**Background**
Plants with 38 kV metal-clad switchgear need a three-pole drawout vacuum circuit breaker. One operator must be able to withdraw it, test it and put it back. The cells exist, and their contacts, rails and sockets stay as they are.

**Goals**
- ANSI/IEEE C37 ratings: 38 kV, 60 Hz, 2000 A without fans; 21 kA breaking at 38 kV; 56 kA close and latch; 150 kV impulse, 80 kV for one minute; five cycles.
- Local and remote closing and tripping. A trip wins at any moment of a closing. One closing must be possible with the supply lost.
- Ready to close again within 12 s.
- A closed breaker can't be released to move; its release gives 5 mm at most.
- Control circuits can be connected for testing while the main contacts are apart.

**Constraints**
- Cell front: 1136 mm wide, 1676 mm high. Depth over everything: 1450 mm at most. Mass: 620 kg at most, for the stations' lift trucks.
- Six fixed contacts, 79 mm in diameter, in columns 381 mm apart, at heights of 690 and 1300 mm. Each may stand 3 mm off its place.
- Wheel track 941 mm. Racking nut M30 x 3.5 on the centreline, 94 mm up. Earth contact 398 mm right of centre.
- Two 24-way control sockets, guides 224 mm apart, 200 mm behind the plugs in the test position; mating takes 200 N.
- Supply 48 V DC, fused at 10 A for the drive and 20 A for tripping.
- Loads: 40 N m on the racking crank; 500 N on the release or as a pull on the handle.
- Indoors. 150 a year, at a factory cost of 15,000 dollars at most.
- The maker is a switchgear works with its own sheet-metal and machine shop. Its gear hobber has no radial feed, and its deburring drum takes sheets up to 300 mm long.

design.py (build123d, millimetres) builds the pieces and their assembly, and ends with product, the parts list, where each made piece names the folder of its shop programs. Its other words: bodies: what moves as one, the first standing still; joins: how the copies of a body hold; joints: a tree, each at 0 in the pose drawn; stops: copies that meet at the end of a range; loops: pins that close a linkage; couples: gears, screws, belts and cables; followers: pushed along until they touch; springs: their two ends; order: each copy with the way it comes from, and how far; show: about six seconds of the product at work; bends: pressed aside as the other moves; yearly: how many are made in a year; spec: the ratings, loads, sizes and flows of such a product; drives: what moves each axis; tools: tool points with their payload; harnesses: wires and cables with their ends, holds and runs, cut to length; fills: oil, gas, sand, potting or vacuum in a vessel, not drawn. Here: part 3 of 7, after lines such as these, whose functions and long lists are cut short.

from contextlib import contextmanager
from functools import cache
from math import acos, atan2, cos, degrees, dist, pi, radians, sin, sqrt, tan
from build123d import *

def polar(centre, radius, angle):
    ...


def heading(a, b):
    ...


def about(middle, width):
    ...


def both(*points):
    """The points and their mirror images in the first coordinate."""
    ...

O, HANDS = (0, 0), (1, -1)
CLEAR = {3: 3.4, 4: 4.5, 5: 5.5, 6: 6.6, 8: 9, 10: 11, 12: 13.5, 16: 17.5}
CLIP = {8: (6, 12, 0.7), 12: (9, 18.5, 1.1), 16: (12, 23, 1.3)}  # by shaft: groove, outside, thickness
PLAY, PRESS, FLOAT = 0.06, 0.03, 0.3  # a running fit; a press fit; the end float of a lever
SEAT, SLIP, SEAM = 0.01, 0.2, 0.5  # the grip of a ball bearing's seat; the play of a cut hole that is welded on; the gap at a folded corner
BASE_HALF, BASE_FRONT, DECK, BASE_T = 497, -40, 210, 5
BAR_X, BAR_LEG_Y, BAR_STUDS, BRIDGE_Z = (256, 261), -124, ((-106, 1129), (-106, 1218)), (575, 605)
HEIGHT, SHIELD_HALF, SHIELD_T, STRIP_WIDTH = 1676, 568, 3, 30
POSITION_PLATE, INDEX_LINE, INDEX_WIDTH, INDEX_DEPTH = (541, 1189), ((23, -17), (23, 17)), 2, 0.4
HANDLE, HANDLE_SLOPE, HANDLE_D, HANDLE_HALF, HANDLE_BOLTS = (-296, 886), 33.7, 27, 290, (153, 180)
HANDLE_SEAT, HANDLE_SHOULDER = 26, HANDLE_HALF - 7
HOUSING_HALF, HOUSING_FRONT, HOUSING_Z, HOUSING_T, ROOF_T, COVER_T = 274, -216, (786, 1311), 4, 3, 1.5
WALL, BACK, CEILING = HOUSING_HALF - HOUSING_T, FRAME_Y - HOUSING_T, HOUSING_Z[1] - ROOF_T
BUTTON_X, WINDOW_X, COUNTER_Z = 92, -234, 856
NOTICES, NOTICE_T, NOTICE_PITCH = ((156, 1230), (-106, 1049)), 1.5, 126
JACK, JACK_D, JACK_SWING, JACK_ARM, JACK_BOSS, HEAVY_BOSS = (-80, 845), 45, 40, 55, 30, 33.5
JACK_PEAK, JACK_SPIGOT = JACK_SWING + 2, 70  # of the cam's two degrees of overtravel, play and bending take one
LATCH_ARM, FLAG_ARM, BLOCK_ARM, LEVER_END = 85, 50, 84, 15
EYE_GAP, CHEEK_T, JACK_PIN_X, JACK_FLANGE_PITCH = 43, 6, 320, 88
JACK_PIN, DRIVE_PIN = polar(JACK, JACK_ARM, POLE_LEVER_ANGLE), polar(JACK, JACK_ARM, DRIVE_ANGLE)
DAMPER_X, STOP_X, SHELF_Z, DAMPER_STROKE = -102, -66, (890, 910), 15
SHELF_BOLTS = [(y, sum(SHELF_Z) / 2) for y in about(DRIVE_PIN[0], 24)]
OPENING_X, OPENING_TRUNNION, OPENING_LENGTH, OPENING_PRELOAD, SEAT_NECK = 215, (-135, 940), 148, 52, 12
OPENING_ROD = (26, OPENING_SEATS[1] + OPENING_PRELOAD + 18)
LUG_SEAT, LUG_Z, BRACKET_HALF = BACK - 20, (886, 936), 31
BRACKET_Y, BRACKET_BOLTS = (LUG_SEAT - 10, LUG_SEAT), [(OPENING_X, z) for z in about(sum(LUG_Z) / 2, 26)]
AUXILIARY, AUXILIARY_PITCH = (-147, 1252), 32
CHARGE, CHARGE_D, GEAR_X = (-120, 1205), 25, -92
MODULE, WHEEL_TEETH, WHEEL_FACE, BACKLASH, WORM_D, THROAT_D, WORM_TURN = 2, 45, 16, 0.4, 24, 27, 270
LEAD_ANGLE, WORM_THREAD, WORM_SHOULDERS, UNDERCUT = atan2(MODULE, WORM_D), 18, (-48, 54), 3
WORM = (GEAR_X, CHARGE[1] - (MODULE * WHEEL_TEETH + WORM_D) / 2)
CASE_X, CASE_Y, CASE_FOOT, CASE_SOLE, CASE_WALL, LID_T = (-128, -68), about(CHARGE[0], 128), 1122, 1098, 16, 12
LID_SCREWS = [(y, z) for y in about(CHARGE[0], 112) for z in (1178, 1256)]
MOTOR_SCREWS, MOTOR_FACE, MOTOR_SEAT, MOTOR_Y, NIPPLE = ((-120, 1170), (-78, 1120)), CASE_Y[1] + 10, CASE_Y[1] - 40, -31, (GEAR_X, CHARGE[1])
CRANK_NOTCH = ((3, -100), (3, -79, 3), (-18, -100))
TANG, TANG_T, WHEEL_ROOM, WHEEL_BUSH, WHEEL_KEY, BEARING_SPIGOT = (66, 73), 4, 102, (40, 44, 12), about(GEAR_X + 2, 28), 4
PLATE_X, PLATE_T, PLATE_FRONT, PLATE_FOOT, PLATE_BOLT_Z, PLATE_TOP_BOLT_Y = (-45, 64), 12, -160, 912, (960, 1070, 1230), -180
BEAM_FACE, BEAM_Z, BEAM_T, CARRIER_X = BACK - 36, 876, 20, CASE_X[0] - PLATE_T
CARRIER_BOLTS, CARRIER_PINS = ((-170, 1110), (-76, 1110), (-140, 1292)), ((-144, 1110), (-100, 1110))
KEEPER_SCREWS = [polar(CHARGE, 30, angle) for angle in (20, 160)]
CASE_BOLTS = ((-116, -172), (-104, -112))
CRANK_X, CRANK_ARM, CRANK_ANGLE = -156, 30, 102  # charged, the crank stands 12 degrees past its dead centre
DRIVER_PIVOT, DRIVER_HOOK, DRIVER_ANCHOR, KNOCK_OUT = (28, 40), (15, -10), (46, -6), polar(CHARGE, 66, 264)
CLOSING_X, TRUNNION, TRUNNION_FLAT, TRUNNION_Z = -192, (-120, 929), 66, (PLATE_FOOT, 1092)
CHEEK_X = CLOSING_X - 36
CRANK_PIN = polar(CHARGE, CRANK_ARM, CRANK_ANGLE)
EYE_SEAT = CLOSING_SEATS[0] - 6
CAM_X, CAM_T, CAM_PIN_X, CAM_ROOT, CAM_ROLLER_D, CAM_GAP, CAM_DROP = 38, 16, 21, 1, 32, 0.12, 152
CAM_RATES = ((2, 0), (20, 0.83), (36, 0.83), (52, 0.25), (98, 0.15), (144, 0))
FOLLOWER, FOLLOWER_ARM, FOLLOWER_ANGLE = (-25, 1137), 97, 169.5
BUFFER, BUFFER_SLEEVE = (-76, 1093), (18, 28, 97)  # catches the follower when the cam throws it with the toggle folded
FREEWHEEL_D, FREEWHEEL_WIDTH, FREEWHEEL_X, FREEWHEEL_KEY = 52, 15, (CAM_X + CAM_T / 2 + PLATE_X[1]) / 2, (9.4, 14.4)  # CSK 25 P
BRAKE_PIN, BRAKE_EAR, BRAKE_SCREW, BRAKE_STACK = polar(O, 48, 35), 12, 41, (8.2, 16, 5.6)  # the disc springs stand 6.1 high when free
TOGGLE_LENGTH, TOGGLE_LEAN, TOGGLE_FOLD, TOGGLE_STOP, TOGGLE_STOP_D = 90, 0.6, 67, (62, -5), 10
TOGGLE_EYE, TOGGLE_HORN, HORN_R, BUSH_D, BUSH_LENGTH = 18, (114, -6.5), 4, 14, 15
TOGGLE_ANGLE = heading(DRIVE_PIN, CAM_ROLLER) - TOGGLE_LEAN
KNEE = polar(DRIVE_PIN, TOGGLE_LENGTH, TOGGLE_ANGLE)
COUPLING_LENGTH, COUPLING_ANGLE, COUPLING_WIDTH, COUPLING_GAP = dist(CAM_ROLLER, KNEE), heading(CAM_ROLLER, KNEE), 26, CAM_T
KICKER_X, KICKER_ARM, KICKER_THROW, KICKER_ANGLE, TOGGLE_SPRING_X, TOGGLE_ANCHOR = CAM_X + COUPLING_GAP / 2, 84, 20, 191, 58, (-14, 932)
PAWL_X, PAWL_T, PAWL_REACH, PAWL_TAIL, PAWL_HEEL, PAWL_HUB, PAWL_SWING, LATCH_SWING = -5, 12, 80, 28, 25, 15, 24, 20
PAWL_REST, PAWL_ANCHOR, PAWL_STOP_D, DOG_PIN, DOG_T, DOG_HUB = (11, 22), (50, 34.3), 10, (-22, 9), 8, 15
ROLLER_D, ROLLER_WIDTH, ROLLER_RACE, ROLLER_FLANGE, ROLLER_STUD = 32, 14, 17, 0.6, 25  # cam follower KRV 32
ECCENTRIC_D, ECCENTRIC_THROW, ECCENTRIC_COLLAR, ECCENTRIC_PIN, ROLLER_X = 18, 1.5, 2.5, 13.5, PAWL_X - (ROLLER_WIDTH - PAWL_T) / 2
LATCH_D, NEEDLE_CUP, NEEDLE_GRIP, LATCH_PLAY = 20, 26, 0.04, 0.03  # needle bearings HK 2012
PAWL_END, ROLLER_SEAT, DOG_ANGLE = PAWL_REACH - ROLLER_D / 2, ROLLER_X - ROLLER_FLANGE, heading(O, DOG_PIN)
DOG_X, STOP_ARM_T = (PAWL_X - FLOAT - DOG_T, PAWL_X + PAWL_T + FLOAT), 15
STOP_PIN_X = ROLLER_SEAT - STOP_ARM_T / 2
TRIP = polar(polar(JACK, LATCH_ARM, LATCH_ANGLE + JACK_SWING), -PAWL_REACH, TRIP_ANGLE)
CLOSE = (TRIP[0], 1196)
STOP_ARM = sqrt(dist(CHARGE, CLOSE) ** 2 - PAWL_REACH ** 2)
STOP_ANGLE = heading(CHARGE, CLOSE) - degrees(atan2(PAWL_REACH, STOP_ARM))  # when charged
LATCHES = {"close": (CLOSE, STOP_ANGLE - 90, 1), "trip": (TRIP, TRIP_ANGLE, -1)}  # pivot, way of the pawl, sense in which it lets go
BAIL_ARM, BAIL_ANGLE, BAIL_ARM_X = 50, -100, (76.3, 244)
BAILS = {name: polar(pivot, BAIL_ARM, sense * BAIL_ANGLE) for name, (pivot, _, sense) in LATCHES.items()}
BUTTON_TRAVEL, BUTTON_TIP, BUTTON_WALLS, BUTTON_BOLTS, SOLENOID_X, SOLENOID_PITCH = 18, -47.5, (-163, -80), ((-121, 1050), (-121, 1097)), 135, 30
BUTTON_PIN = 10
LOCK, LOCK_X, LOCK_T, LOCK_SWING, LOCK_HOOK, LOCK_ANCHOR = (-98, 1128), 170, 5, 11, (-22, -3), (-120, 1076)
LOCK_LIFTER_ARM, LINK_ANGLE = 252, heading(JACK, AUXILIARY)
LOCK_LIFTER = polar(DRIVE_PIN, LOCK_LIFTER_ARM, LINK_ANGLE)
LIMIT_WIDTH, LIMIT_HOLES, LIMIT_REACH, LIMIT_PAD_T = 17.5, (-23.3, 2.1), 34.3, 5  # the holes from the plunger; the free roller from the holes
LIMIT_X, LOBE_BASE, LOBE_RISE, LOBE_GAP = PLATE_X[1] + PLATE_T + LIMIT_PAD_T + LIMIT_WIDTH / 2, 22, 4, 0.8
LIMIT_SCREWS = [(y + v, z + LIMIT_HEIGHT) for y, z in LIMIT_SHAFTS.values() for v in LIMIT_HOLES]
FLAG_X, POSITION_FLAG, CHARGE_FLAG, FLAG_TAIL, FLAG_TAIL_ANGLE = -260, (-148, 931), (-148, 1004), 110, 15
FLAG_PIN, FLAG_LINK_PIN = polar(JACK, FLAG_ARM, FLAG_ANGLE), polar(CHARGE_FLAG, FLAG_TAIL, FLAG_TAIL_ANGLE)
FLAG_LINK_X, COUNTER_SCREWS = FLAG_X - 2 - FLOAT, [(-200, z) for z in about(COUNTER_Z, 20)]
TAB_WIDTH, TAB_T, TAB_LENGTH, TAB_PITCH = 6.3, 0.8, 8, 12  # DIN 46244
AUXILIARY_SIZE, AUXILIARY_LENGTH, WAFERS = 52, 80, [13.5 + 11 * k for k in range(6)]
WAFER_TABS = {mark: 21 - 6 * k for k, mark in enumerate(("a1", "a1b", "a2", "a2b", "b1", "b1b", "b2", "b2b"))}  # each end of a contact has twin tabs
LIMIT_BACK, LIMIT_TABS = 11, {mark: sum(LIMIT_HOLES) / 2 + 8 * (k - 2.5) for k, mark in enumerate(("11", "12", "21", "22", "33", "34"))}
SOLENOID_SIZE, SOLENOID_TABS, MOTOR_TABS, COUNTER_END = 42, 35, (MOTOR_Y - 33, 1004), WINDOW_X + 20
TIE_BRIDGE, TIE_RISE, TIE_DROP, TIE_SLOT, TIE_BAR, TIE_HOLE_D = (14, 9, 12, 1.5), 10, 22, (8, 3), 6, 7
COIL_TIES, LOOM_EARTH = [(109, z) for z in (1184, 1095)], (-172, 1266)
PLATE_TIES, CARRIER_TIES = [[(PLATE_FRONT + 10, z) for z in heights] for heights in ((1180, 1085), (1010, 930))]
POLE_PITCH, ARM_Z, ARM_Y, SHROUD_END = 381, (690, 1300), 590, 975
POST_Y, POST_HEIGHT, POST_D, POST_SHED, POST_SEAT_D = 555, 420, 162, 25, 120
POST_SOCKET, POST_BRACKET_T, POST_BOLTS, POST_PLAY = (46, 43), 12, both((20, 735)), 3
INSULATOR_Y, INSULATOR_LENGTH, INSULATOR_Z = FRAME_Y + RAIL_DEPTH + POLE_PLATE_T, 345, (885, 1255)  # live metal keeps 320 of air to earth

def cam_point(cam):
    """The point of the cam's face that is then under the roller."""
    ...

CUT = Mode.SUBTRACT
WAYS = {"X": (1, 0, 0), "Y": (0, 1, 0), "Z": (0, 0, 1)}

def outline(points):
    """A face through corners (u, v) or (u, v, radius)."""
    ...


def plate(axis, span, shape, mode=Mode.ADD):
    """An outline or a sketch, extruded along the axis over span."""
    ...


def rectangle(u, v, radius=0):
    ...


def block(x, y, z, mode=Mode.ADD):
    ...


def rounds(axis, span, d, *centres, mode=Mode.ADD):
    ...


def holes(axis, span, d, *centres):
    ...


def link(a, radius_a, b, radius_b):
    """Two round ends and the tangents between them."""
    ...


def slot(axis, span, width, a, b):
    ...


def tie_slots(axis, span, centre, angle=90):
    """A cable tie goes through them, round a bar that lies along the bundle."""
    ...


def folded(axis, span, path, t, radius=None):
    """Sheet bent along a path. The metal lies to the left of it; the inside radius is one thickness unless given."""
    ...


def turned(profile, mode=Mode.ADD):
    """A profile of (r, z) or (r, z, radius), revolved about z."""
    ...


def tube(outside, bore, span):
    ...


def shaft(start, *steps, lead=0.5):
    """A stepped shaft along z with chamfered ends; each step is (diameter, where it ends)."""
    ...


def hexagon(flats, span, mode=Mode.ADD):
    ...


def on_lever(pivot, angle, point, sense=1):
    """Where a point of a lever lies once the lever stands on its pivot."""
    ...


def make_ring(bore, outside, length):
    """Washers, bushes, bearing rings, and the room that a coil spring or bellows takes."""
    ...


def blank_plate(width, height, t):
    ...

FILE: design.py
def make_position_plate():
    """Its line is read against the marks on the cell's wall."""
    blank = blank_plate(54, 54, NOTICE_T)
    with BuildPart() as piece:
        add(blank)
        slot("Z", (NOTICE_T - INDEX_DEPTH, NOTICE_T), INDEX_WIDTH, *INDEX_LINE)
    return piece.part


def make_small_notice_plate():
    return blank_plate(84, 54, NOTICE_T)


def make_rating_plate():
    return blank_plate(93, 86, 0.8)


def make_handle_arm():
    """Joggled out from the wall of the housing."""
    t, out = 6, HANDLE_SHOULDER - HOUSING_HALF
    path = [(-24, out), (100, out), (130, 0), (HANDLE_BOLTS[1] + 16, 0)]
    with BuildPart() as piece:
        folded("Y", about(0, 40), path, t, 9)
        for end, way in ((path[0][0], 1), (path[-1][0], -1)):
            for edge in HANDS:
                plate("Z", (0, out + t), [(end, edge * 20), (end + way * 9, edge * 20), (end, edge * 11)], CUT)
        holes("Z", (0, out + t), HANDLE_SEAT)
        holes("Z", (0, t), CLEAR[8], *[(s, 0) for s in HANDLE_BOLTS])
    return piece.part


def make_handle_tube():
    with BuildPart() as piece:
        shaft(-HANDLE_HALF, (HANDLE_SEAT + 2 * PRESS, -HANDLE_SHOULDER), (HANDLE_D, HANDLE_SHOULDER), (HANDLE_SEAT + 2 * PRESS, HANDLE_HALF))
        holes("Z", about(0, 2 * HANDLE_HALF), HANDLE_D - 6)
    return piece.part


# Jack shaft

def make_jack_shaft():
    half, end = HOUSING_HALF, POLE_PITCH + EYE_GAP / 2 + CHEEK_T + 2
    right = [(16.5, end), (17.5 + SEAT / 2, end - 1), (17.5 + SEAT / 2, half), (JACK_D / 2 - 1.5, half), (JACK_D / 2, half - 1.5)]
    with BuildPart() as piece:
        turned([(0, end), *right, *[(r, -z) for r, z in reversed(right)], (0, -end)])
        holes("X", about(0, JACK_D), 10, (0, JACK_PIN_X), (0, -JACK_PIN_X))
    return piece.part


def jack_lever(reach, end, t, hole=0):
    with BuildPart() as piece:
        plate("Z", (0, t), link(O, HEAVY_BOSS if t > 8 else JACK_BOSS, (reach, 0), end))
        holes("Z", (0, t), JACK_D + SLIP)
        if hole:
            holes("Z", (0, t), hole, (reach, 0))
    return piece.part


def make_pole_cheek():
    return jack_lever(JACK_ARM, LEVER_END, CHEEK_T, 12)


def make_jack_lever():
    return jack_lever(JACK_ARM, LEVER_END, 12, 12)


def make_drive_lever():
    return jack_lever(JACK_ARM, LEVER_END, BUSH_LENGTH, BUSH_D)


def make_latch_lever():
    reach = LATCH_ARM - ECCENTRIC_THROW
    lever = jack_lever(reach, LEVER_END, 12, ECCENTRIC_D)
    with BuildPart() as piece:
        add(lever)
        holes("Z", (0, 12), 4, (reach - ECCENTRIC_PIN, 0))
    return piece.part


def make_latch_eccentric():
    """Turned by its flats, it sets the roller 0.8 to 1.5 clear of the trip pawl at the cam's peak; it is then clamped by the stud's nut, drilled through the lever and pinned."""
    with BuildPart() as piece:
        shaft(-11.5, (ECCENTRIC_D - PLAY, 0), (35, ECCENTRIC_COLLAR))
        for hand in HANDS:
            block((-18, 18), (hand * 15, hand * 18), (0, ECCENTRIC_COLLAR), CUT)
        holes("Z", (-12, ECCENTRIC_COLLAR), 12, (ECCENTRIC_THROW, 0))
        holes("Z", (0, ECCENTRIC_COLLAR), 4, (-ECCENTRIC_PIN, 0))
    return piece.part


def make_flag_lever():
    return jack_lever(FLAG_ARM, 8, CHEEK_T, 6)


def make_blocking_lever():
    with BuildPart() as piece:
        rounds("Z", (0, 8), 2 * JACK_BOSS)
        plate("Z", (0, 8), link(O, 12, (BLOCK_ARM, 0), 10))
        holes("Z", (0, 8), JACK_D + SLIP)
    return piece.part


def make_crank_sleeve():
    start, end, bore = HOUSING_HALF + 14, POLE_PITCH + EYE_GAP / 2 + CHEEK_T + 2, (35 + PLAY) / 2
    with BuildPart() as piece:
        turned([(bore, start), (JACK_D / 2 - 1.5, start), (JACK_D / 2, start + 1.5), (JACK_D / 2, end), (bore, end)])
        holes("X", about(0, JACK_D), 10, (0, JACK_PIN_X))
    return piece.part


def make_bearing_flange():
    ears = both((JACK_FLANGE_PITCH / 2, 0))
    with BuildPart() as piece:
        for ear in ears:
            plate("Z", (0, 18), link(O, 38, ear, 10))
        rounds("Z", (-HOUSING_T, 0), JACK_SPIGOT)
        holes("Z", (-HOUSING_T, 14), 62 - PRESS)  # N7
        holes("Z", (0, 18), 54)
        holes("Z", (0, 18), CLEAR[8], *ears)
    return piece.part


def make_damper_shelf():
    y, end = DRIVE_PIN[0], PLATE_X[0]
    with BuildPart() as piece:
        block((CASE_X[0], end), about(y, 44), SHELF_Z)
        holes("Z", SHELF_Z, 20, (DAMPER_X, y))
        holes("Z", SHELF_Z, 10, (STOP_X, y))
        holes("X", (end - 18, end), 8, *SHELF_BOLTS)
    return piece.part


def make_damper_body():
    with BuildPart() as piece:
        shaft(7, (20, 95))
        holes("Z", (7, 45), 6 + PLAY)
    return piece.part


def make_damper_plunger():
    with BuildPart() as piece:
        shaft(0, (16, 6), (6, 45))
    return piece.part


def make_lug_plate():
    """Takes the opening spring's moment to the beam and the side wall; the rebate clears the housing's bend."""
    with BuildPart() as piece:
        block((OPENING_X - 40, WALL), (LUG_SEAT, BACK), LUG_Z)
        block((WALL - 5, WALL), (BACK - 5, BACK), LUG_Z, CUT)
        holes("Y", (LUG_SEAT, BACK), 10, *BRACKET_BOLTS)
    return piece.part


def make_spring_bracket():
    with BuildPart() as piece:
        block(about(OPENING_X, 2 * (BRACKET_HALF - CHEEK_T)), BRACKET_Y, LUG_Z)
        holes("Y", BRACKET_Y, CLEAR[10], *BRACKET_BOLTS)
    return piece.part


def make_spring_cheek():
    (y, z), (foot, top), rim = OPENING_TRUNNION, LUG_Z, 21
    with BuildPart() as piece:
        plate("X", (0, CHEEK_T), [(LUG_SEAT, foot), (LUG_SEAT, top), (y + 50, top, 10), (y + 12, z + rim, 15), (y - rim, z + rim, 15), (y - rim, z - 26, 15), (y + 60, foot, 10)])
        holes("X", (0, CHEEK_T), 30, OPENING_TRUNNION)
    return piece.part

def make_opening_trunnion():
    with BuildPart() as piece:
        rounds("X", about(0, 2 * BRACKET_HALF), 30 - PLAY)
        block(about(0, 34), (-15, 15), (12, 15), CUT)
        holes("Z", (-15, 15), 16.2)
    return piece.part


def make_opening_seat():
    """A spring seat whose neck lifts it clear of the bracket."""
    foot = -6 - SEAT_NECK
    with BuildPart() as piece:
        turned([(8.1, foot), (15, foot), (15, -6), (32, -6), (32, 0), (21.5, 0), (21.5, 6), (20, 8), (8.1, 8)])
    return piece.part


def make_opening_rod():
    """Its long thread lets the nut take the spring up from its free length, and so set the opening speed."""
    with BuildPart() as piece:
        shaft(OPENING_ROD[0], (16, OPENING_ROD[1]), lead=1)
    return piece.part


def flat_link(length, width, t, first, second):
    with BuildPart() as piece:
        plate("Z", (0, t), link(O, width / 2, (length, 0), width / 2))
        holes("Z", (0, t), first)
        holes("Z", (0, t), second, (length, 0))
    return piece.part


def make_switch_link():
    bar = flat_link(dist(JACK, AUXILIARY), 20, 3, 12.2, 8.2)
    with BuildPart() as piece:
        add(bar)
        holes("Z", (0, 3), 6, (LOCK_LIFTER_ARM, 0))
    return piece.part


def make_auxiliary_switch_case():
    """Six wafers, each with an a and a b contact, whose tabs face the cover"""
    size, length = about(0, AUXILIARY_SIZE), AUXILIARY_LENGTH
    with BuildSketch() as tabs:
        with Locations(*[(v, wafer) for wafer in WAFERS for v in WAFER_TABS.values()]):
            Rectangle(TAB_T, TAB_WIDTH)
    with BuildPart() as piece:
        plate("Z", (0, length), rectangle(size, size, 4))
        plate("X", (size[0] - TAB_LENGTH, size[0]), tabs.sketch)
        holes("Z", (0, 60), 10 + PLAY)
        holes("Z", (length - 12, length), 5, *both((AUXILIARY_PITCH / 2, 0)))
    return piece.part


def make_auxiliary_switch_crank():
    with BuildPart() as piece:
        plate("Z", (-8.5, -2.5), link(O, 11, (JACK_ARM, 0), 8))
        shaft(-3, (16, -0.1), (10, 59.9))
        holes("Z", (-9, 0), 6, (JACK_ARM, 0))
    return piece.part


# Charging gear

def make_gear_case():
    (left, right), (front, rear) = CASE_X, CASE_Y
    room = (left + CASE_WALL, right)
    with BuildPart() as piece:
        plate("X", CASE_X, [(front, CASE_SOLE, 6), (rear - 14, CASE_SOLE, 6), (rear, CASE_SOLE + 12, 6), (rear, 1268, 8), (-98, 1268, 8), (-98, CEILING), (front, CEILING)])
        holes("X", room, WHEEL_ROOM, CHARGE)
        plate("X", room, rectangle((front + CASE_WALL, rear - CASE_WALL), (CASE_FOOT + 8, CHARGE[1]), 8), CUT)
        holes("X", CASE_X, WHEEL_BUSH[1], CHARGE)
        holes("Y", (front + 6, rear), 32 - SEAT, WORM)
        holes("Y", CASE_Y, 26, WORM)
        holes("X", (right - 18, right), 6, *LID_SCREWS)
        holes("X", (left, left + 24), 10, *CARRIER_BOLTS, *CARRIER_PINS)
        holes("X", (left, left + 13), 8, KNOCK_OUT)
        holes("Y", CASE_Y, CLEAR[6], *MOTOR_SCREWS)
        holes("Y", (front, MOTOR_SEAT), 11, *MOTOR_SCREWS)
        holes("Y", (front, CHARGE[0]), 6, NIPPLE)
        holes("Z", (CEILING - 22, CEILING), 8, *CASE_BOLTS)
    return piece.part


def make_gear_lid():
    """Its pilot sits in the case and its boss on the cam shaft's ball bearing, which puts the wheel's bushes in line with the shaft."""
    inside, outside, boss = CASE_X[1], CASE_X[1] + LID_T, PLATE_X[0] - 0.5
    with BuildPart() as piece:
        plate("X", (inside, outside), rectangle(CASE_Y, (CASE_FOOT, 1268), 8))
        rounds("X", (inside - 3, inside), WHEEL_ROOM - PLAY / 2, CHARGE)
        rounds("X", (outside, boss), 60, CHARGE)
        holes("X", (inside - 3, inside), 64, CHARGE)
        holes("X", (inside, boss), WHEEL_BUSH[1], CHARGE)
        holes("X", (PLATE_X[0] - BEARING_SPIGOT, boss), 47, CHARGE)
        holes("X", (inside, outside), CLEAR[6], *LID_SCREWS)
    return piece.part


def make_worm():
    """One start, right-handed; z = 0 under the wheel's axis, the crank's end toward -z."""
    lead, r, flank, thread, (front, rear) = pi * MODULE, WORM_D / 2, tan(radians(20)), WORM_THREAD, WORM_SHOULDERS
    root, tip = r - 1.25 * MODULE, r + MODULE
    groove = [(radius, hand * (lead / 4 + (radius - r) * flank)) for radius, hand in ((root, -1), (tip + 0.5, -1), (tip + 0.5, 1), (root, 1))]
    with BuildPart() as piece:
        shaft(-78, (12 - PLAY, front - 10), (12 + SEAT, front), (17, -thread), (2 * tip, thread), (17, rear), (12 + SEAT, rear + 10), (12 - PLAY, TANG[1]))  # bearing seats k5
        fillet([edge for edge in piece.edges().filter_by(GeomType.CIRCLE) if abs(edge.radius - 8.5) < 0.01 and abs(edge.arc_center.Z) < thread + 1], 0.8)
        for z, way in zip(WORM_SHOULDERS, (-1, 1)):  # undercuts for the grinding wheel
            turned([(5.4, z, 0.6), (5.4, z + way * 1.8, 1), (6.3, z + way * UNDERCUT), (9, z + way * UNDERCUT), (9, z)], CUT)
        one_turn = sweep(Plane.XZ * outline(groove), Edge.make_helix(lead, lead, r), is_frenet=True, mode=Mode.PRIVATE)
        for k in range(-4, 4):
            add(Pos(0, 0, k * lead) * one_turn, mode=CUT)
        block(about(0, TANG_T), (-6, 6), TANG, CUT)
        holes("X", (-6, 6), 4, (0, -72))
    return piece.part


def worm_wheel_blank():
    """Its rim is hollowed round the worm."""
    pitch, hub = MODULE * WHEEL_TEETH / 2, (CASE_X[0] + CASE_WALL + 0.2 - GEAR_X, CASE_X[1] - 0.2 - GEAR_X)
    with BuildPart() as piece:
        rounds("Z", about(0, WHEEL_FACE), 2 * pitch + 2.5 * MODULE)
        Torus(pitch + WORM_D / 2, WORM_D / 2 - MODULE, mode=CUT)
        rounds("Z", hub, 60)
        holes("Z", hub, 40)
        block((0, 23.3), about(0, 12), hub, CUT)
    return piece.part


def make_worm_wheel():
    """Throated: each gap wraps the worm at its lead angle, on a slightly larger round, so the flanks bear across their width and let the grease in."""
    pitch, pressure, lead, blank = MODULE * WHEEL_TEETH / 2, radians(20), pi * MODULE, worm_wheel_blank()
    centres, rise = pitch + THROAT_D / 2, pi * THROAT_D * tan(LEAD_ANGLE)

    def flank(radius, hand):
        roll = acos(pitch * cos(pressure) / radius)
        out, along = polar(O, radius, hand * degrees((lead / 2 + BACKLASH) / 2 / pitch - tan(pressure) + pressure + tan(roll) - roll))
        return (centres - out, along)

    left, right = ([flank(radius, hand) for radius in (pitch - 1.05 * MODULE, pitch, pitch + 1.25 * MODULE)] for hand in HANDS)
    with BuildPart() as piece:
        add(blank)
        with BuildSketch(mode=Mode.PRIVATE) as section:
            with BuildLine():
                ThreePointArc(*left)
                Line(left[-1], right[-1])
                ThreePointArc(*reversed(right))
                ThreePointArc(right[0], (THROAT_D / 2 + 1.5 * MODULE, 0), left[0])
            make_face()
        half_turn = sweep(Plane.XZ * section.sketch, Edge.make_helix(rise, rise / 2, THROAT_D / 2), is_frenet=True, mode=Mode.PRIVATE)
        with PolarLocations(centres, WHEEL_TEETH, 180 / WHEEL_TEETH):
            add(Rot(90, 0, 0) * Pos(0, 0, -rise / 4) * Rot(0, 0, 90) * half_turn, mode=CUT)
    return piece.part


def make_wheel_sleeve():
    start, end = CRANK_X + 12.3, CASE_X[1] + LID_T
    with BuildPart() as piece:
        shaft(start, (40 - PLAY, end))
        holes("Z", (start, end), CHARGE_D + 1)
        holes("Z", (start, start + 20), 28)
        for hand in HANDS:
            block((hand * 17, hand * 20), (-20, 20), (start, CASE_X[0] - 1.5), CUT)
        slot("X", (15, 20), 12, *[(0, x) for x in WHEEL_KEY])
    return piece.part


def make_wheel_key():
    with BuildPart() as piece:
        plate("X", (15, 23), link((0, WHEEL_KEY[0]), 6, (0, WHEEL_KEY[1]), 6))
    return piece.part


def make_charging_flange():
    with BuildPart() as piece:
        rounds("Z", (0, 14), 64)
        for hand in HANDS:
            plate("Z", (0, 14), rectangle((hand * 24, hand * 35), (0, hand * 35), 1), CUT)
        with BuildSketch():
            Circle(20)
            Rectangle(34.06, 40, mode=Mode.INTERSECT)
        extrude(amount=14, mode=CUT)
    return piece.part


def make_crank_socket():
    """The hand crank's cross pin drives it by the square flanks; should the motor start, the ramps throw the crank out."""
    with BuildPart() as piece:
        shaft(-91, (24, -66))
        holes("Z", (-78, -66), 12)
        holes("Z", (-91, -78), 16)
        for hand in HANDS:
            plate("Y", (0, hand * 12), [(hand * x, *rest) for x, *rest in CRANK_NOTCH], CUT)
        holes("X", (-12, 12), 4, (0, -72))
    return piece.part


def make_motor_spacer():
    """Open below: once its two screws are drawn from the front, the motor slides down off the worm's slot."""
    span, (x, z) = (CASE_Y[1], MOTOR_FACE), WORM
    with BuildPart() as piece:
        plate("Y", span, rectangle(about(x, 70), about(z, 72), 6))
        slot("Y", span, 14, WORM, (x, z - 40))
        holes("Y", span, 26, WORM)
        holes("Y", span, CLEAR[6], *MOTOR_SCREWS)
    return piece.part


def make_gear_motor_case():
    face, (x, z) = MOTOR_FACE, WORM
    with BuildPart() as piece:
        plate("Y", (face, face + 44), rectangle(about(x, 70), about(z, 70), 10))
        rounds("Z", (z - 60, z - 30), 28, (x, MOTOR_Y))
        rounds("Z", (z - 160, z - 46), 62, (x, MOTOR_Y))
        block(about(x, 2 * TAB_PITCH), (MOTOR_TABS[0], MOTOR_Y), about(MOTOR_TABS[1], TAB_PITCH))
        for u in about(x, TAB_PITCH):
            block(about(u, TAB_WIDTH), (MOTOR_TABS[0] - TAB_LENGTH, MOTOR_TABS[0]), about(MOTOR_TABS[1], TAB_T))
        holes("Y", (face, face + 30), 20 + PLAY, WORM)
        holes("Y", (face, face + 14), 6, *MOTOR_SCREWS)
    return piece.part


def make_gear_motor_shaft():
    face = MOTOR_FACE - CHARGE[0] + 0.5
    with BuildPart() as piece:
        rounds("Z", (TANG[0] + 0.5, face), 12)
        block(about(0, TANG_T - PLAY), (-6, 6), (TANG[0], face), Mode.INTERSECT)
        rounds("Z", (face, face + 29.5), 20)
    return piece.part


def standing_plate(front):
    """Bolted to the housing's back and, by its foot, to the beam; front is its outline from the top down."""
    toe = BEAM_Z - BEAM_T / 2
    foot = [(PLATE_FRONT, 1040, 20), (PLATE_FRONT, 880, 10), (-70, 880, 6), (BEAM_FACE - 24, toe), (BEAM_FACE, toe), (BEAM_FACE, PLATE_FOOT, 5), (BACK, PLATE_FOOT)]
    plate("X", (0, PLATE_T), [(BACK, CEILING), *front, *foot])
    holes("Y", (BACK - 20, BACK), 8, *[(PLATE_T / 2, z) for z in PLATE_BOLT_Z])
    holes("Y", (BEAM_FACE - 20, BEAM_FACE), 8, (PLATE_T / 2, BEAM_Z))


def make_mechanism_plate():
    span = (0, PLATE_T)
    stops = [on_lever(pivot, angle, point, sense) for pivot, angle, sense in LATCHES.values() for point in (PAWL_REST, PAWL_ANCHOR)]
    with BuildPart() as piece:
        standing_plate([(-195, CEILING), (-195, 1275, 10), (-160, 1240, 20)])
        plate("X", span, rectangle((-95, -30), (1005, 1070), 15), CUT)
        holes("X", span, 47 - SEAT, CHARGE)
        holes("X", span, NEEDLE_CUP - NEEDLE_GRIP, CLOSE, TRIP)
        holes("X", span, 16, FOLLOWER, BUFFER)
        holes("X", span, PAWL_STOP_D, *stops, on_lever(CHARGE, 0, BRAKE_PIN))
        holes("X", span, CLEAR[8], *SHELF_BOLTS)
        holes("X", span, 6, TOGGLE_ANCHOR, *BUTTON_BOLTS, *KEEPER_SCREWS)
        holes("X", span, 5, LOOM_EARTH)
        holes("X", span, 4, *LIMIT_SCREWS)
        holes("X", span, TIE_HOLE_D, *PLATE_TIES)
        holes("Z", (CEILING - 22, CEILING), 8, (PLATE_T / 2, PLATE_TOP_BOLT_Y))
    return piece.part


def make_gear_carrier():
    """Ties the gear case to the trunnion, so that the closing spring's force stays out of the housing."""
    span = (0, PLATE_T)
    with BuildPart() as piece:
        standing_plate([(-156, CEILING), (-156, 1150), (-186, 1150, 4), (-186, CASE_SOLE - 8, 10)])
        holes("X", span, 144, CHARGE)
        holes("X", span, 30, TRUNNION)
        holes("X", span, CLEAR[10], *CARRIER_BOLTS)
        holes("X", span, 10, *CARRIER_PINS)
        holes("X", span, TIE_HOLE_D, *CARRIER_TIES)
    return piece.part


def make_cam_shaft():
    with BuildPart() as piece:
        shaft(CRANK_X, (CHARGE_D + SEAT, PLATE_X[1] + PLATE_T + 2), (LATCH_D - LATCH_PLAY, LIMIT_X + 6), lead=1)
        holes("X", about(0, CHARGE_D), 8, (0, CAM_PIN_X))
        slot("X", (FREEWHEEL_KEY[0], CHARGE_D), 8, *[(0, x) for x in about(FREEWHEEL_X, 14)])
        with Locations(Rot(0, 0, STOP_ANGLE + 90) * Pos(0, 0, STOP_PIN_X) * Rot(0, 90, 0)):
            Cylinder(4, CHARGE_D + 2, mode=CUT)
    return piece.part


def make_crank_disc():
    with BuildPart() as piece:
        tube(124, CHARGE_D + PLAY, (0, 12))
        holes("Z", (0, 12), 20, polar(O, CRANK_ARM, CRANK_ANGLE))
        holes("Z", (0, 12), 12, DRIVER_PIVOT)
        holes("Z", (0, 12), 4, DRIVER_ANCHOR)
    return piece.part


def make_crank_pin():
    """From the disc's inner face outward: spring rod, then the link of the charge flag."""
    rod, flag = CRANK_X + 12 - CLOSING_X, CRANK_X + 12 - FLAG_LINK_X
    with BuildPart() as piece:
        shaft(0, (20, 12), (24, rod - 10.2), (16 - PLAY, rod + 10.2), (12, rod + 11.55), (16 - PLAY, flag - 2.2), (8 - PLAY, flag + 0.2), (6, flag + 0.95), (8 - PLAY, flag + 3))
    return piece.part


def make_driver_pivot():
    groove, _, t = CLIP[12]
    with BuildPart() as piece:
        shaft(0, (12 - PLAY, 20), (groove, 20.05 + t), (12 - PLAY, 24))
    return piece.part


def make_driver_pawl():
    """Drawn from its pivot, about which the tip is an arc, so the flange's thrust doesn't turn it.
    Past dead centre the tail runs under the knock-out pin and lifts the tip: motor or hand crank then turn free."""
    reach, span = DRIVER_PIVOT[1], (0.1, 7.9)
    with BuildPart() as piece:
        plate("Z", span, [(-3.7, -reach), (4, -reach), (9, 0), (-3.7, 0)])
        rounds("Z", span, 2 * reach, mode=Mode.INTERSECT)
        plate("Z", span, link(O, 11, DRIVER_HOOK, 4.5))
        plate("Z", span, [(7, 8), (-13, 27, 4), (-38, 20, 4), (-38, 11, 4), (-5, -9)])
        holes("Z", span, 12)
        holes("Z", span, 4, DRIVER_HOOK)
    return piece.part


def make_spring_eye():
    with BuildPart() as piece:
        shaft(-17, (36, EYE_SEAT), lead=2)
        for hand in HANDS:
            block((hand * 10, hand * 18), (-18, 18), (-17, EYE_SEAT - 6), CUT)
        holes("X", (-10, 10), 18)
        holes("Z", (0, EYE_SEAT), 12)
    return piece.part


def make_spring_rod():
    """A pin in the cross hole, under the trunnion, holds the spring short while it is fitted."""
    reach = dist(CRANK_PIN, TRUNNION)
    with BuildPart() as piece:
        shaft(EYE_SEAT - 14.5, (12, EYE_SEAT - 2.5), (9.4, EYE_SEAT), (16, reach + 20), lead=1)
        holes("Y", about(0, 16), 6, (0, reach + 6))
    return piece.part


def make_spring_seat():
    with BuildPart() as piece:
        turned([(8.1, -6), (32, -6), (32, 0), (21.5, 0), (21.5, 6), (20, 8), (8.1, 8)])
    return piece.part


def make_trunnion():
    with BuildPart() as piece:
        rounds("X", (CHEEK_X - CHEEK_T - CLOSING_X, CASE_X[0] - CLOSING_X), 30 - PLAY)
        block(about(0, TRUNNION_FLAT), (-15, 15), (-15, -12), CUT)
        holes("Z", (-15, 15), 16.2)
    return piece.part


def make_trunnion_plate():
    """Stands in from the edges of cheek and carrier by a land for its welds."""
    with BuildPart() as piece:
        block((CHEEK_X, CARRIER_X), (BACK - 24, BACK - 8), (TRUNNION_Z[0] + 8, TRUNNION_Z[1] - 8))
    return piece.part


def make_trunnion_cheek():
    (y, z), (foot, top), span, heel = TRUNNION, TRUNNION_Z, (-CHEEK_T, 0), BACK - 2
    with BuildPart() as piece:
        plate("X", span, [(heel, foot), (heel, top), (-30, top), (y - 26, z + 22, 12), (y - 26, z - 26, 12), (BEAM_FACE - 8, foot)])
        holes("X", span, 30, TRUNNION)
    return piece.part


def make_closing_cam():
    """Base circle while the spring is charged, the rise while it closes, then a dwell and a drop."""
    rise = [cam_point(cam) for cam in range(CAM_RATES[0][0], CAM_RATES[-1][0] + 1, 2)]
    base, nose, hub = dist(O, rise[0]), cam_point(CAM_DROP + 3), CAM_PIN_X - CAM_X
    heel = polar(O, base, heading(O, nose) + 11)
    with BuildPart() as piece:
        with BuildSketch(Plane.XY.offset(-CAM_T / 2)) as face:
            with BuildLine():
                Spline(*rise, tangents=[polar(O, 1, heading(O, end) - 90) for end in (rise[0], rise[-1])])
                ThreePointArc(rise[-1], cam_point(CAM_DROP), nose)
                Line(nose, heel)
                ThreePointArc(heel, (-base, 0), rise[0])
            make_face()
            fillet([v for v in face.vertices() if min(dist((v.X, v.Y), p) for p in (nose, heel)) < 0.01], 4)
        extrude(amount=CAM_T, dir=WAYS["Z"])
        turned([(0, hub - 8), (20, hub - 8), (20, -CAM_T / 2, CAM_ROOT), (22, -CAM_T / 2), (22, 0), (0, 0)])
        holes("Z", (hub - 8, CAM_T), CHARGE_D + PLAY)
        holes("X", (-20, 20), 8, (0, hub))
    return piece.part


def make_stop_arm():
    span, boss = about(0, STOP_ARM_T), 25
    with BuildPart() as piece:
        plate("Z", span, link(O, boss, (STOP_ARM, 0), 13))
        holes("Z", span, CHARGE_D + PLAY)
        holes("Z", span, 12, (STOP_ARM, 0))
        holes("Y", (-boss, boss), 8)
    return piece.part


def make_short_spacer():
    return make_ring(CHARGE_D + SLIP, 31, STOP_PIN_X - STOP_ARM_T / 2 - PLATE_X[0] - PLATE_T + BEARING_SPIGOT)


def make_freewheel_spacer():
    return make_ring(CHARGE_D + SLIP, 31, PLATE_X[1] - FREEWHEEL_X - FREEWHEEL_WIDTH / 2)


def make_freewheel_inner_ring():
    span = about(0, FREEWHEEL_WIDTH)
    with BuildPart() as piece:
        tube(36, CHARGE_D, span)
        block((0, FREEWHEEL_KEY[1] + 0.1), about(0, 8), span, CUT)
    return piece.part


def make_freewheel_outer_ring():
    with BuildPart() as piece:
        tube(FREEWHEEL_D, 36.6, about(0, FREEWHEEL_WIDTH))
    return piece.part


def make_freewheel_key():
    with BuildPart() as piece:
        block(FREEWHEEL_KEY, about(0, 8), about(0, 14))
    return piece.part


def make_brake_collar():
    """A screw on disc springs draws the slit shut; the arm bears on a pin in the plate."""
    span, r = about(0, FREEWHEEL_WIDTH), FREEWHEEL_D / 2 + 7
    with BuildPart() as piece:
        plate("Z", span, link(O, r, BRAKE_PIN, 10))
        plate("Z", span, rectangle((-BRAKE_EAR, BRAKE_EAR), (0, BRAKE_SCREW + 10), 2))
        fillet([edge for edge in piece.edges().filter_by(Axis.Z) if abs(abs(edge.center().X) - BRAKE_EAR) < 0.01 and 0 < edge.center().Y < BRAKE_SCREW], 3)
        holes("Z", span, FREEWHEEL_D)
        holes("Z", span, 10.2, BRAKE_PIN)
        block(about(0, 2), (0, BRAKE_SCREW + 10), span, CUT)
        holes("X", (-BRAKE_EAR, 0), CLEAR[8], (BRAKE_SCREW, 0))
        holes("X", (0, BRAKE_EAR), 8, (BRAKE_SCREW, 0))
    return piece.part


def make_follower_axle():
    with BuildPart() as piece:
        shaft(PLATE_X[0], (16 - PLAY / 2, PLATE_X[0] + PLATE_T), (18 - PLAY, PLATE_X[1]), (16 - PLAY / 2, PLATE_X[1] + PLATE_T))  # its shoulders keep it between the plates
    return piece.part


def make_follower_hub():
    with BuildPart() as piece:
        tube(26, 18, (PLATE_X[0] + PLATE_T + FLOAT, PLATE_X[1] - FLOAT))
    return piece.part


def make_follower_cheek():
    with BuildPart() as piece:
        plate("Z", (0, CHEEK_T), link(O, 20, (FOLLOWER_ARM, 0), 14))
        holes("Z", (0, CHEEK_T), 26 + SLIP)
        holes("Z", (0, CHEEK_T), 12, (FOLLOWER_ARM, 0))
    return piece.part


def make_cam_roller():
    with BuildPart() as piece:
        tube(CAM_ROLLER_D, BUSH_D, about(0, COUPLING_GAP - 2 * FLOAT))
    return piece.part


def make_coupling_bar():
    with BuildPart() as piece:
        plate("Z", (0, CHEEK_T), link(O, COUPLING_WIDTH / 2, (COUPLING_LENGTH - 56, 0), COUPLING_WIDTH / 2))
        holes("Z", (0, CHEEK_T), 12)
    return piece.part


def make_bar_web():
    """Drawn from the knee. Its toe bears on the toggle's stop pin, so that the cam's thrust keeps the knee locked."""
    pin, span, half = on_lever(DRIVE_PIN, TOGGLE_ANGLE, TOGGLE_STOP), about(0, COUPLING_GAP), COUPLING_WIDTH / 2
    toe = polar(O, dist(KNEE, pin), heading(KNEE, pin) - COUPLING_ANGLE)[1] - TOGGLE_STOP_D / 2
    with BuildPart() as piece:
        plate("Z", span, [(-115, -8), (-22, -8, 8), (-12, -half, 8), (12, -half, 8), (32, toe - 5, 2), (32, toe, 2), (15, toe, 4), (11, half, 8), (-12, half, 8), (-22, 8, 8), (-115, 8)])
        holes("Z", span, BUSH_D)
    return piece.part


def make_toggle_link():
    """Its rear flank runs on past the knee, and so stays in front of the kicker through the whole stroke."""
    with BuildPart() as piece:
        plate("Z", (0, CHEEK_T), link(O, TOGGLE_EYE, TOGGLE_HORN, HORN_R))
        plate("Z", (0, CHEEK_T), link(O, TOGGLE_EYE - 2, (TOGGLE_LENGTH, 0), 12))
        holes("Z", (0, CHEEK_T), 12, O, (TOGGLE_LENGTH, 0))
        holes("Z", (0, CHEEK_T), 8, TOGGLE_STOP)
    return piece.part


def make_toggle_pin():
    """Spaces the two links, stops the knee and carries the return spring."""
    inside, hook = COUPLING_GAP / 2 + FLOAT, TOGGLE_SPRING_X - CAM_X
    with BuildPart() as piece:
        shaft(-inside - CHEEK_T, (8 - PLAY, -inside), (TOGGLE_STOP_D, inside), (8 - PLAY, hook - 1), (6, hook + 1), (8 - PLAY, hook + 4))
    return piece.part


def make_toggle_kicker():
    """Turns with the trip shaft. Its face is an eccentric arc, which wedges the knee through its dead centre even under the cam's full thrust;
    the cam then only folds the toggle, and the contacts open or stay open."""
    span, centre = (0, CHEEK_T), (0, KICKER_THROW)
    face = [polar(centre, KICKER_ARM, share * (LATCH_SWING / 2 + 5)) for share in (-1, 0, 1.3)]
    with BuildPart() as piece:
        with BuildSketch():
            with BuildLine():
                ThreePointArc(*face)
                Polyline(face[-1], (-5, 12), (1, -12), face[0])
            make_face()
            Circle(DOG_HUB)
        extrude(amount=CHEEK_T, dir=WAYS["Z"])
        holes("Z", span, LATCH_D)
        holes("Y", (-DOG_HUB, DOG_HUB + 2), 3, (0, CHEEK_T / 2))
    return piece.part


# Latches, buttons and coils

def make_latch_roller():
    with BuildPart() as piece:
        turned([((ROLLER_RACE + PLAY) / 2, 0.05), (ROLLER_D / 2, 0.05, 0.5), (ROLLER_D / 2, ROLLER_WIDTH - 0.05, 0.5), ((ROLLER_RACE + PLAY) / 2, ROLLER_WIDTH - 0.05)])
    return piece.part


def make_latch_roller_stud():
    top = ROLLER_WIDTH + ROLLER_FLANGE
    with BuildPart() as piece:
        shaft(-ROLLER_FLANGE - ROLLER_STUD, (12, -ROLLER_FLANGE), (23, 0), (ROLLER_RACE, ROLLER_WIDTH), (23, top), lead=0.3)
        hexagon(6, (top - 5, top), CUT)
    return piece.part


def make_latch_pawl():
    """The end is an arc about the pivot, so the roller's load doesn't turn it. The dogs' pin lifts it by its heel; a passing roller lifts it alone."""
    span = (0, PAWL_T)
    with BuildPart() as piece:
        plate("Z", span, [(0, -3), (28, -3, 30), (48, -6, 30), (PAWL_END, -6), (PAWL_END, 6), (48, 6, 30), (28, 9, 30), (0, 9)])  # cranked over the roller of an open breaker
        rounds("Z", span, 2 * PAWL_END, mode=Mode.INTERSECT)
        rounds("Z", span, 2 * PAWL_HUB)
        for end in ((0, PAWL_TAIL), (-PAWL_HEEL, 0)):
            plate("Z", span, link(O, 6, end, 6))
        fillet([edge for edge in piece.edges().filter_by(Axis.Z) if abs(dist(O, tuple(edge.center())[:2]) - PAWL_HUB) < 0.01 and abs(edge.center().Y) > 1], 3)
        holes("Z", span, LATCH_D)
        holes("Z", span, 5, (0, PAWL_TAIL))
    return piece.part


def make_latch_dog():
    pin = (dist(O, DOG_PIN), 0)
    with BuildPart() as piece:
        plate("Z", (0, DOG_T), link(O, DOG_HUB, pin, 7))
        holes("Z", (0, DOG_T), LATCH_D)
        holes("Z", (0, DOG_T), 6, pin)
        holes("Y", (-DOG_HUB, DOG_HUB), 4, (0, DOG_T / 2))
    return piece.part


def latch_shaft(name, *more):
    """Cross holes are (x, way of the arm that is pinned there, diameter)."""
    (_, angle, sense), (groove, _, t), face = LATCHES[name], CLIP[16], PLATE_X[0] - FLOAT
    arms = [*[(x + DOG_T / 2, angle + sense * DOG_ANGLE, 4) for x in DOG_X], *[(x + 4, sense * BAIL_ANGLE, 4) for x in BAIL_ARM_X], *more]
    with BuildPart() as piece:
        shaft(face - t - 3, (16 - PLAY, face - t - 0.05), (groove, face), (LATCH_D - LATCH_PLAY, BAIL_ARM_X[1] + 8))
        for x, way, d in arms:
            with Locations(Pos(0, 0, x) * Rot(0, 0, way + 90) * Rot(0, 90, 0)):
                Cylinder(d / 2, LATCH_D + 2, mode=CUT)
    return piece.part


def make_close_shaft():
    return latch_shaft("close")


def make_trip_shaft():
    return latch_shaft("trip", (KICKER_X + CHEEK_T / 2, KICKER_ANGLE, 3))


def make_bail_arm():
    with BuildPart() as piece:
        plate("Z", (0, 8), link(O, DOG_HUB, (BAIL_ARM, 0), 8))
        holes("Z", (0, 8), LATCH_D)
        holes("Z", (0, 8), 8 + SLIP, (BAIL_ARM, 0))
        holes("Y", (-DOG_HUB, DOG_HUB), 4, (0, 4))
    return piece.part


def make_bail_rod():
    """Button, coil and interlock bar all push on it."""
    with BuildPart() as piece:
        shaft(BAIL_ARM_X[0], (8, BAR_X[1] + 2))
    return piece.part


def make_button_bracket():
    (front, rear), web, heights = BUTTON_WALLS, PLATE_X[1] + PLATE_T, [z for _, z in BAILS.values()]
    (y, z), flange = LOCK_ANCHOR, (LOCK_X - 3, LOCK_X)
    with BuildPart() as piece:
        folded("Z", (min(heights) - 26, max(heights) + 26), [(LOCK_X, y - 8), (LOCK_X, rear), (web, rear), (web, front), (BUTTON_X + 16, front)], 3)
        for beyond in ((0, z - 10), (LOCK[1] + 10, HEIGHT)):
            block((SOLENOID_X + 25, LOCK_X), BUTTON_WALLS, beyond, CUT)
        block(flange, (front, LOCK[0] - 10), (z + 10, HEIGHT), CUT)
        plate("Y", (rear - 3, rear), rectangle(about(COIL_TIES[0][0], 22), (max(heights) + 16, COIL_TIES[0][1] + 10), 4))
        for centre in COIL_TIES:
            tie_slots("Y", (rear - 3, rear), centre)
        holes("X", flange, 6, LOCK)
        holes("X", flange, 4, LOCK_ANCHOR)
        holes("Y", BUTTON_WALLS, 8.2, *[(BUTTON_X, z) for z in heights])
        holes("Y", BUTTON_WALLS, 10, *[(SOLENOID_X, z) for z in heights])
        holes("Y", BUTTON_WALLS, CLEAR[4], *[(x, z) for x in about(SOLENOID_X, SOLENOID_PITCH) for z in heights])
        holes("X", (web, web + 3), CLEAR[6], *BUTTON_BOLTS)
    return piece.part


def make_close_lock():
    """Drawn from its pivot, about which the hook's face is an arc, so a push on the bail doesn't turn it. A bail that is still held in rides on its back."""
    span, (_, bail), (tail, pin) = (0, LOCK_T), *[(y - LOCK[0], z - LOCK[1]) for y, z in (BAILS["close"], LOCK_LIFTER)]
    face, back, sole = dist(LOCK, BAILS["close"]) + 4.6, bail - 6, pin + 3
    with BuildPart() as piece:
        plate("Z", span, [(face - 8, sole), (face + 8, sole, 6), (face + 20, back, 2), (face - 8, back)])
        holes("Z", span, 2 * face)
        plate("Z", span, [(tail - 10, sole, 3), (face + 1, sole), (face + 1, 4), (30, 4), (0, 10, 30), (tail - 10, sole + 8, 3)])
        holes("Z", span, 8)
        holes("Z", span, 4, LOCK_HOOK)
    return piece.part


def make_button_rod():
    groove, _, t = CLIP[8]
    first, second = BUTTON_WALLS[0] + 3, BUTTON_WALLS[1] - 3 - BUTTON_TRAVEL - t
    with BuildPart() as piece:
        shaft(HOUSING_FRONT + 4, (8, first), (groove, first + t + 0.05), (8, second), (groove, second + t + 0.05), (8, BUTTON_TIP))
        holes("X", about(0, 8), 3, (0, HOUSING_FRONT + BUTTON_PIN))
    return piece.part

@cache
def make_button():
    bore = (8 + SLIP / 2) / 2
    with BuildPart() as piece:
        turned([(0, -4), (11, -4, 2), (11, -1), (14, -1, 1), (14, 16), (bore, 16), (bore, 4), (0, 4)])
        holes("X", about(0, 28), 3, (0, BUTTON_PIN))
    return piece.part


@cache
def make_solenoid_case():
    size = about(0, SOLENOID_SIZE)
    with BuildPart() as piece:
        plate("Z", (-55, 0), rectangle(size, size, 4))
        for u in about(0, TAB_PITCH):
            block(about(u, TAB_WIDTH), (size[0] - TAB_LENGTH, size[0]), about(-SOLENOID_TABS, TAB_T))
        holes("Z", (-55, -8), 16.2)
        holes("Z", (-8, 0), 6.2)
        holes("Z", (-10, 0), 4, *both((SOLENOID_PITCH / 2, 0)))
    return piece.part


@cache
def make_solenoid_plunger():
    head = -55 - BUTTON_TRAVEL
    with BuildPart() as piece:
        shaft(head - 3, (22, head), (16, -9 - BUTTON_TRAVEL), (6, BUTTON_TIP - BUTTON_WALLS[1] + 3))
    return piece.part


# Flags, counter and limit switches

def flag_face(span):
    """An arm about the pivot, with the face that shows in the window bent off it."""
    folded("Y", span, [(-56, 44), (-56, 0), (-44, 0)], 2)
    plate("Z", (0, 2), [(-44, span[0]), (0, -10), (0, 10), (-44, span[1])])


def make_position_flag():
    reach, way = dist(POSITION_FLAG, FLAG_PIN), heading(POSITION_FLAG, FLAG_PIN)
    with BuildPart() as piece:
        flag_face((-30, 12))
        plate("Z", (0, 2), link(O, 11, polar(O, reach + 2, way), 9))
        slot("Z", (0, 2), 6.2, polar(O, reach - 8, way), polar(O, reach + 3, way))
        holes("Z", (0, 2), 8.1)
    return piece.part


def make_charge_flag():
    tail = polar(O, FLAG_TAIL, FLAG_TAIL_ANGLE)
    with BuildPart() as piece:
        flag_face((-28, 17))
        plate("Z", (0, 2), link(O, 11, tail, 8))
        holes("Z", (0, 2), 8.1)
        holes("Z", (0, 2), 6, tail)
    return piece.part


def make_flag_stud():
    seat = FLAG_X + WALL
    with BuildPart() as piece:
        shaft(-HOUSING_T, (6, 0), (14, seat - 0.1), (8 - PLAY, seat + 2.1), (6, seat + 2.85), (8 - PLAY, seat + 5))
    return piece.part


def make_flag_pin():
    with BuildPart() as piece:
        shaft(0, (6, 2), (8 - PLAY, 4.5), (6, 5.25), (8 - PLAY, 7.5))
    return piece.part


def make_flag_link():
    return flat_link(dist(CRANK_PIN, FLAG_LINK_PIN), 16, 2, 8.1, 8.1)


def make_operation_counter():
    with BuildPart() as piece:
        block((-WALL, COUNTER_END), (-211, -189), about(COUNTER_Z, 32))
        for z in about(COUNTER_Z, TAB_PITCH):
            block((COUNTER_END, COUNTER_END + TAB_LENGTH), about(COUNTER_SCREWS[0][0], TAB_T), about(z, TAB_WIDTH))
        block(about(WINDOW_X, 26), (-211, -210), about(COUNTER_Z, 8), CUT)
        holes("X", (-WALL, 10 - WALL), 4, *COUNTER_SCREWS)
    return piece.part


def make_limit_switch_plunger():
    roller = LIMIT_REACH - 6.35
    with BuildPart() as piece:
        rounds("Z", (10, roller + 2), 7)
        rounds("X", about(0, 3.8), 12.7, (0, roller))
    return piece.part


def make_limit_switch_case():
    """49.2 x 17.5 x 24.2, with holes at 25.4; z runs from their line along the plunger."""
    width = about(0, LIMIT_WIDTH)
    with BuildPart() as piece:
        plate("X", width, rectangle(about(sum(LIMIT_HOLES) / 2, 49.2), (-LIMIT_BACK, 13.2), 2))
        for v in LIMIT_TABS.values():
            block(about(0, TAB_WIDTH), about(v, TAB_T), (-LIMIT_BACK - TAB_LENGTH, -LIMIT_BACK))
        rounds("Z", (13.2, 17), 12)
        holes("Z", (5, 17), 7.2)
        holes("X", width, 4.2, *[(v, 0) for v in LIMIT_HOLES])
    return piece.part


def make_switch_pad():
    """Insulates the switch from the plate."""
    span = (0, LIMIT_PAD_T)
    with BuildPart() as piece:
        plate("Z", span, rectangle(about(sum(LIMIT_HOLES) / 2, 49), about(0, 24), 3))
        holes("Z", span, CLEAR[4], *[(v, 0) for v in LIMIT_HOLES])
    return piece.part


def make_switch_cam():
    """Turned on its shaft until the switch opens at the right point, then held by a set screw."""
    span, nose = about(0, 10), 5
    with BuildPart() as piece:
        rounds("Z", span, 2 * LOBE_BASE)
        rounds("Z", span, 2 * nose, (LOBE_BASE + LOBE_RISE - nose, 0))
        holes("Z", span, LATCH_D)
        holes("Y", (0, LOBE_BASE), 6)
    return piece.part


# Insulators and supports

def make_porcelain_post():
    r, core, collar = POST_D / 2, POST_D / 2 - 17, 32
    socket, deep = POST_SOCKET[0] / 2, POST_SOCKET[1]
    sheds = round((POST_HEIGHT - 2 * collar - 6) / POST_SHED)
    first = (POST_HEIGHT - (sheds - 1) * POST_SHED) / 2
    profile = [(0, deep), (socket, deep), (socket, 0), (POST_SEAT_D / 2 - 3, 0, 3), (POST_SEAT_D / 2, 4, 3), (r, 4, 6), (r, collar - 6, 12), (core, collar, 3)]
    for z in (first + k * POST_SHED for k in range(sheds)):
        profile += [(core, z - 8.5, 3), (r, z - 6.5, 6), (r, z + 6.5, 6), (core, z + 8.5, 3)]
    profile += [(p[0], POST_HEIGHT - p[1], *p[2:]) for p in reversed(profile[:8])]
    with BuildPart() as piece:
        turned(profile)
    return piece.part


def make_post_insert():
    with BuildPart() as piece:
        turned([(8, 0), (20, 0), (20, 14), (17, 16), (17, 24), (20, 26), (20, 40), (0, 40), (0, 34), (8, 34)])
    return piece.part


def make_post_cement():
    """Takes up the scatter of the fired socket; a jig holds the insert while it sets"""
    (d, deep), insert = POST_SOCKET, make_post_insert()
    with BuildPart() as piece:
        rounds("Z", (0, deep), d)
        add(insert, mode=CUT)
        holes("Z", (0, 34), 16)
    return piece.part


def make_post_bracket():
    """Bolted to the terminal bar, it carries the pole's lower end on the post; its slots and wide holes take up what their places differ by"""
    top, t, crown = DECK + POST_HEIGHT, POST_BRACKET_T, POST_BOLTS[0][1] + 18
    upright = (ARM_Y, ARM_Y + t)
    with BuildPart() as piece:
        plate("X", about(0, 90), [(POST_Y - 36, top), (ARM_Y + t, top, 3), (ARM_Y + t, crown, 3), (ARM_Y, crown, 3), (ARM_Y, top + t, 6), (POST_Y - 36, top + t, 3)])
        holes("Z", (top, top + t), 16 + 2 * POST_PLAY, (0, POST_Y))
        holes("Y", upright, 57 + 2 * POST_PLAY, (0, ARM_Z[0]))
        for x, z in POST_BOLTS:
            slot("Y", upright, CLEAR[10], (x, z - POST_PLAY), (x, z + POST_PLAY))
    return piece.part


def make_pole_insulator():
    length, core, r = INSULATOR_LENGTH, 34, 50
    end = [(0, 40), (15, 40), (15, 26), (12, 24), (12, 16), (15, 14), (15, 0), (40, 0, 2), (40, 22, 3), (core, 26, 3)]
    profile = list(end)
    for z in (length / 2 + 26 * k for k in range(-5, 6)):
        profile += [(core, z - 6, 4), (r, z - 3, 2.5), (r, z + 3, 2.5), (core, z + 6, 4)]
    with BuildPart() as piece:
        turned([*profile, *[(p[0], length - p[1], *p[2:]) for p in reversed(end)]])
    return piece.part
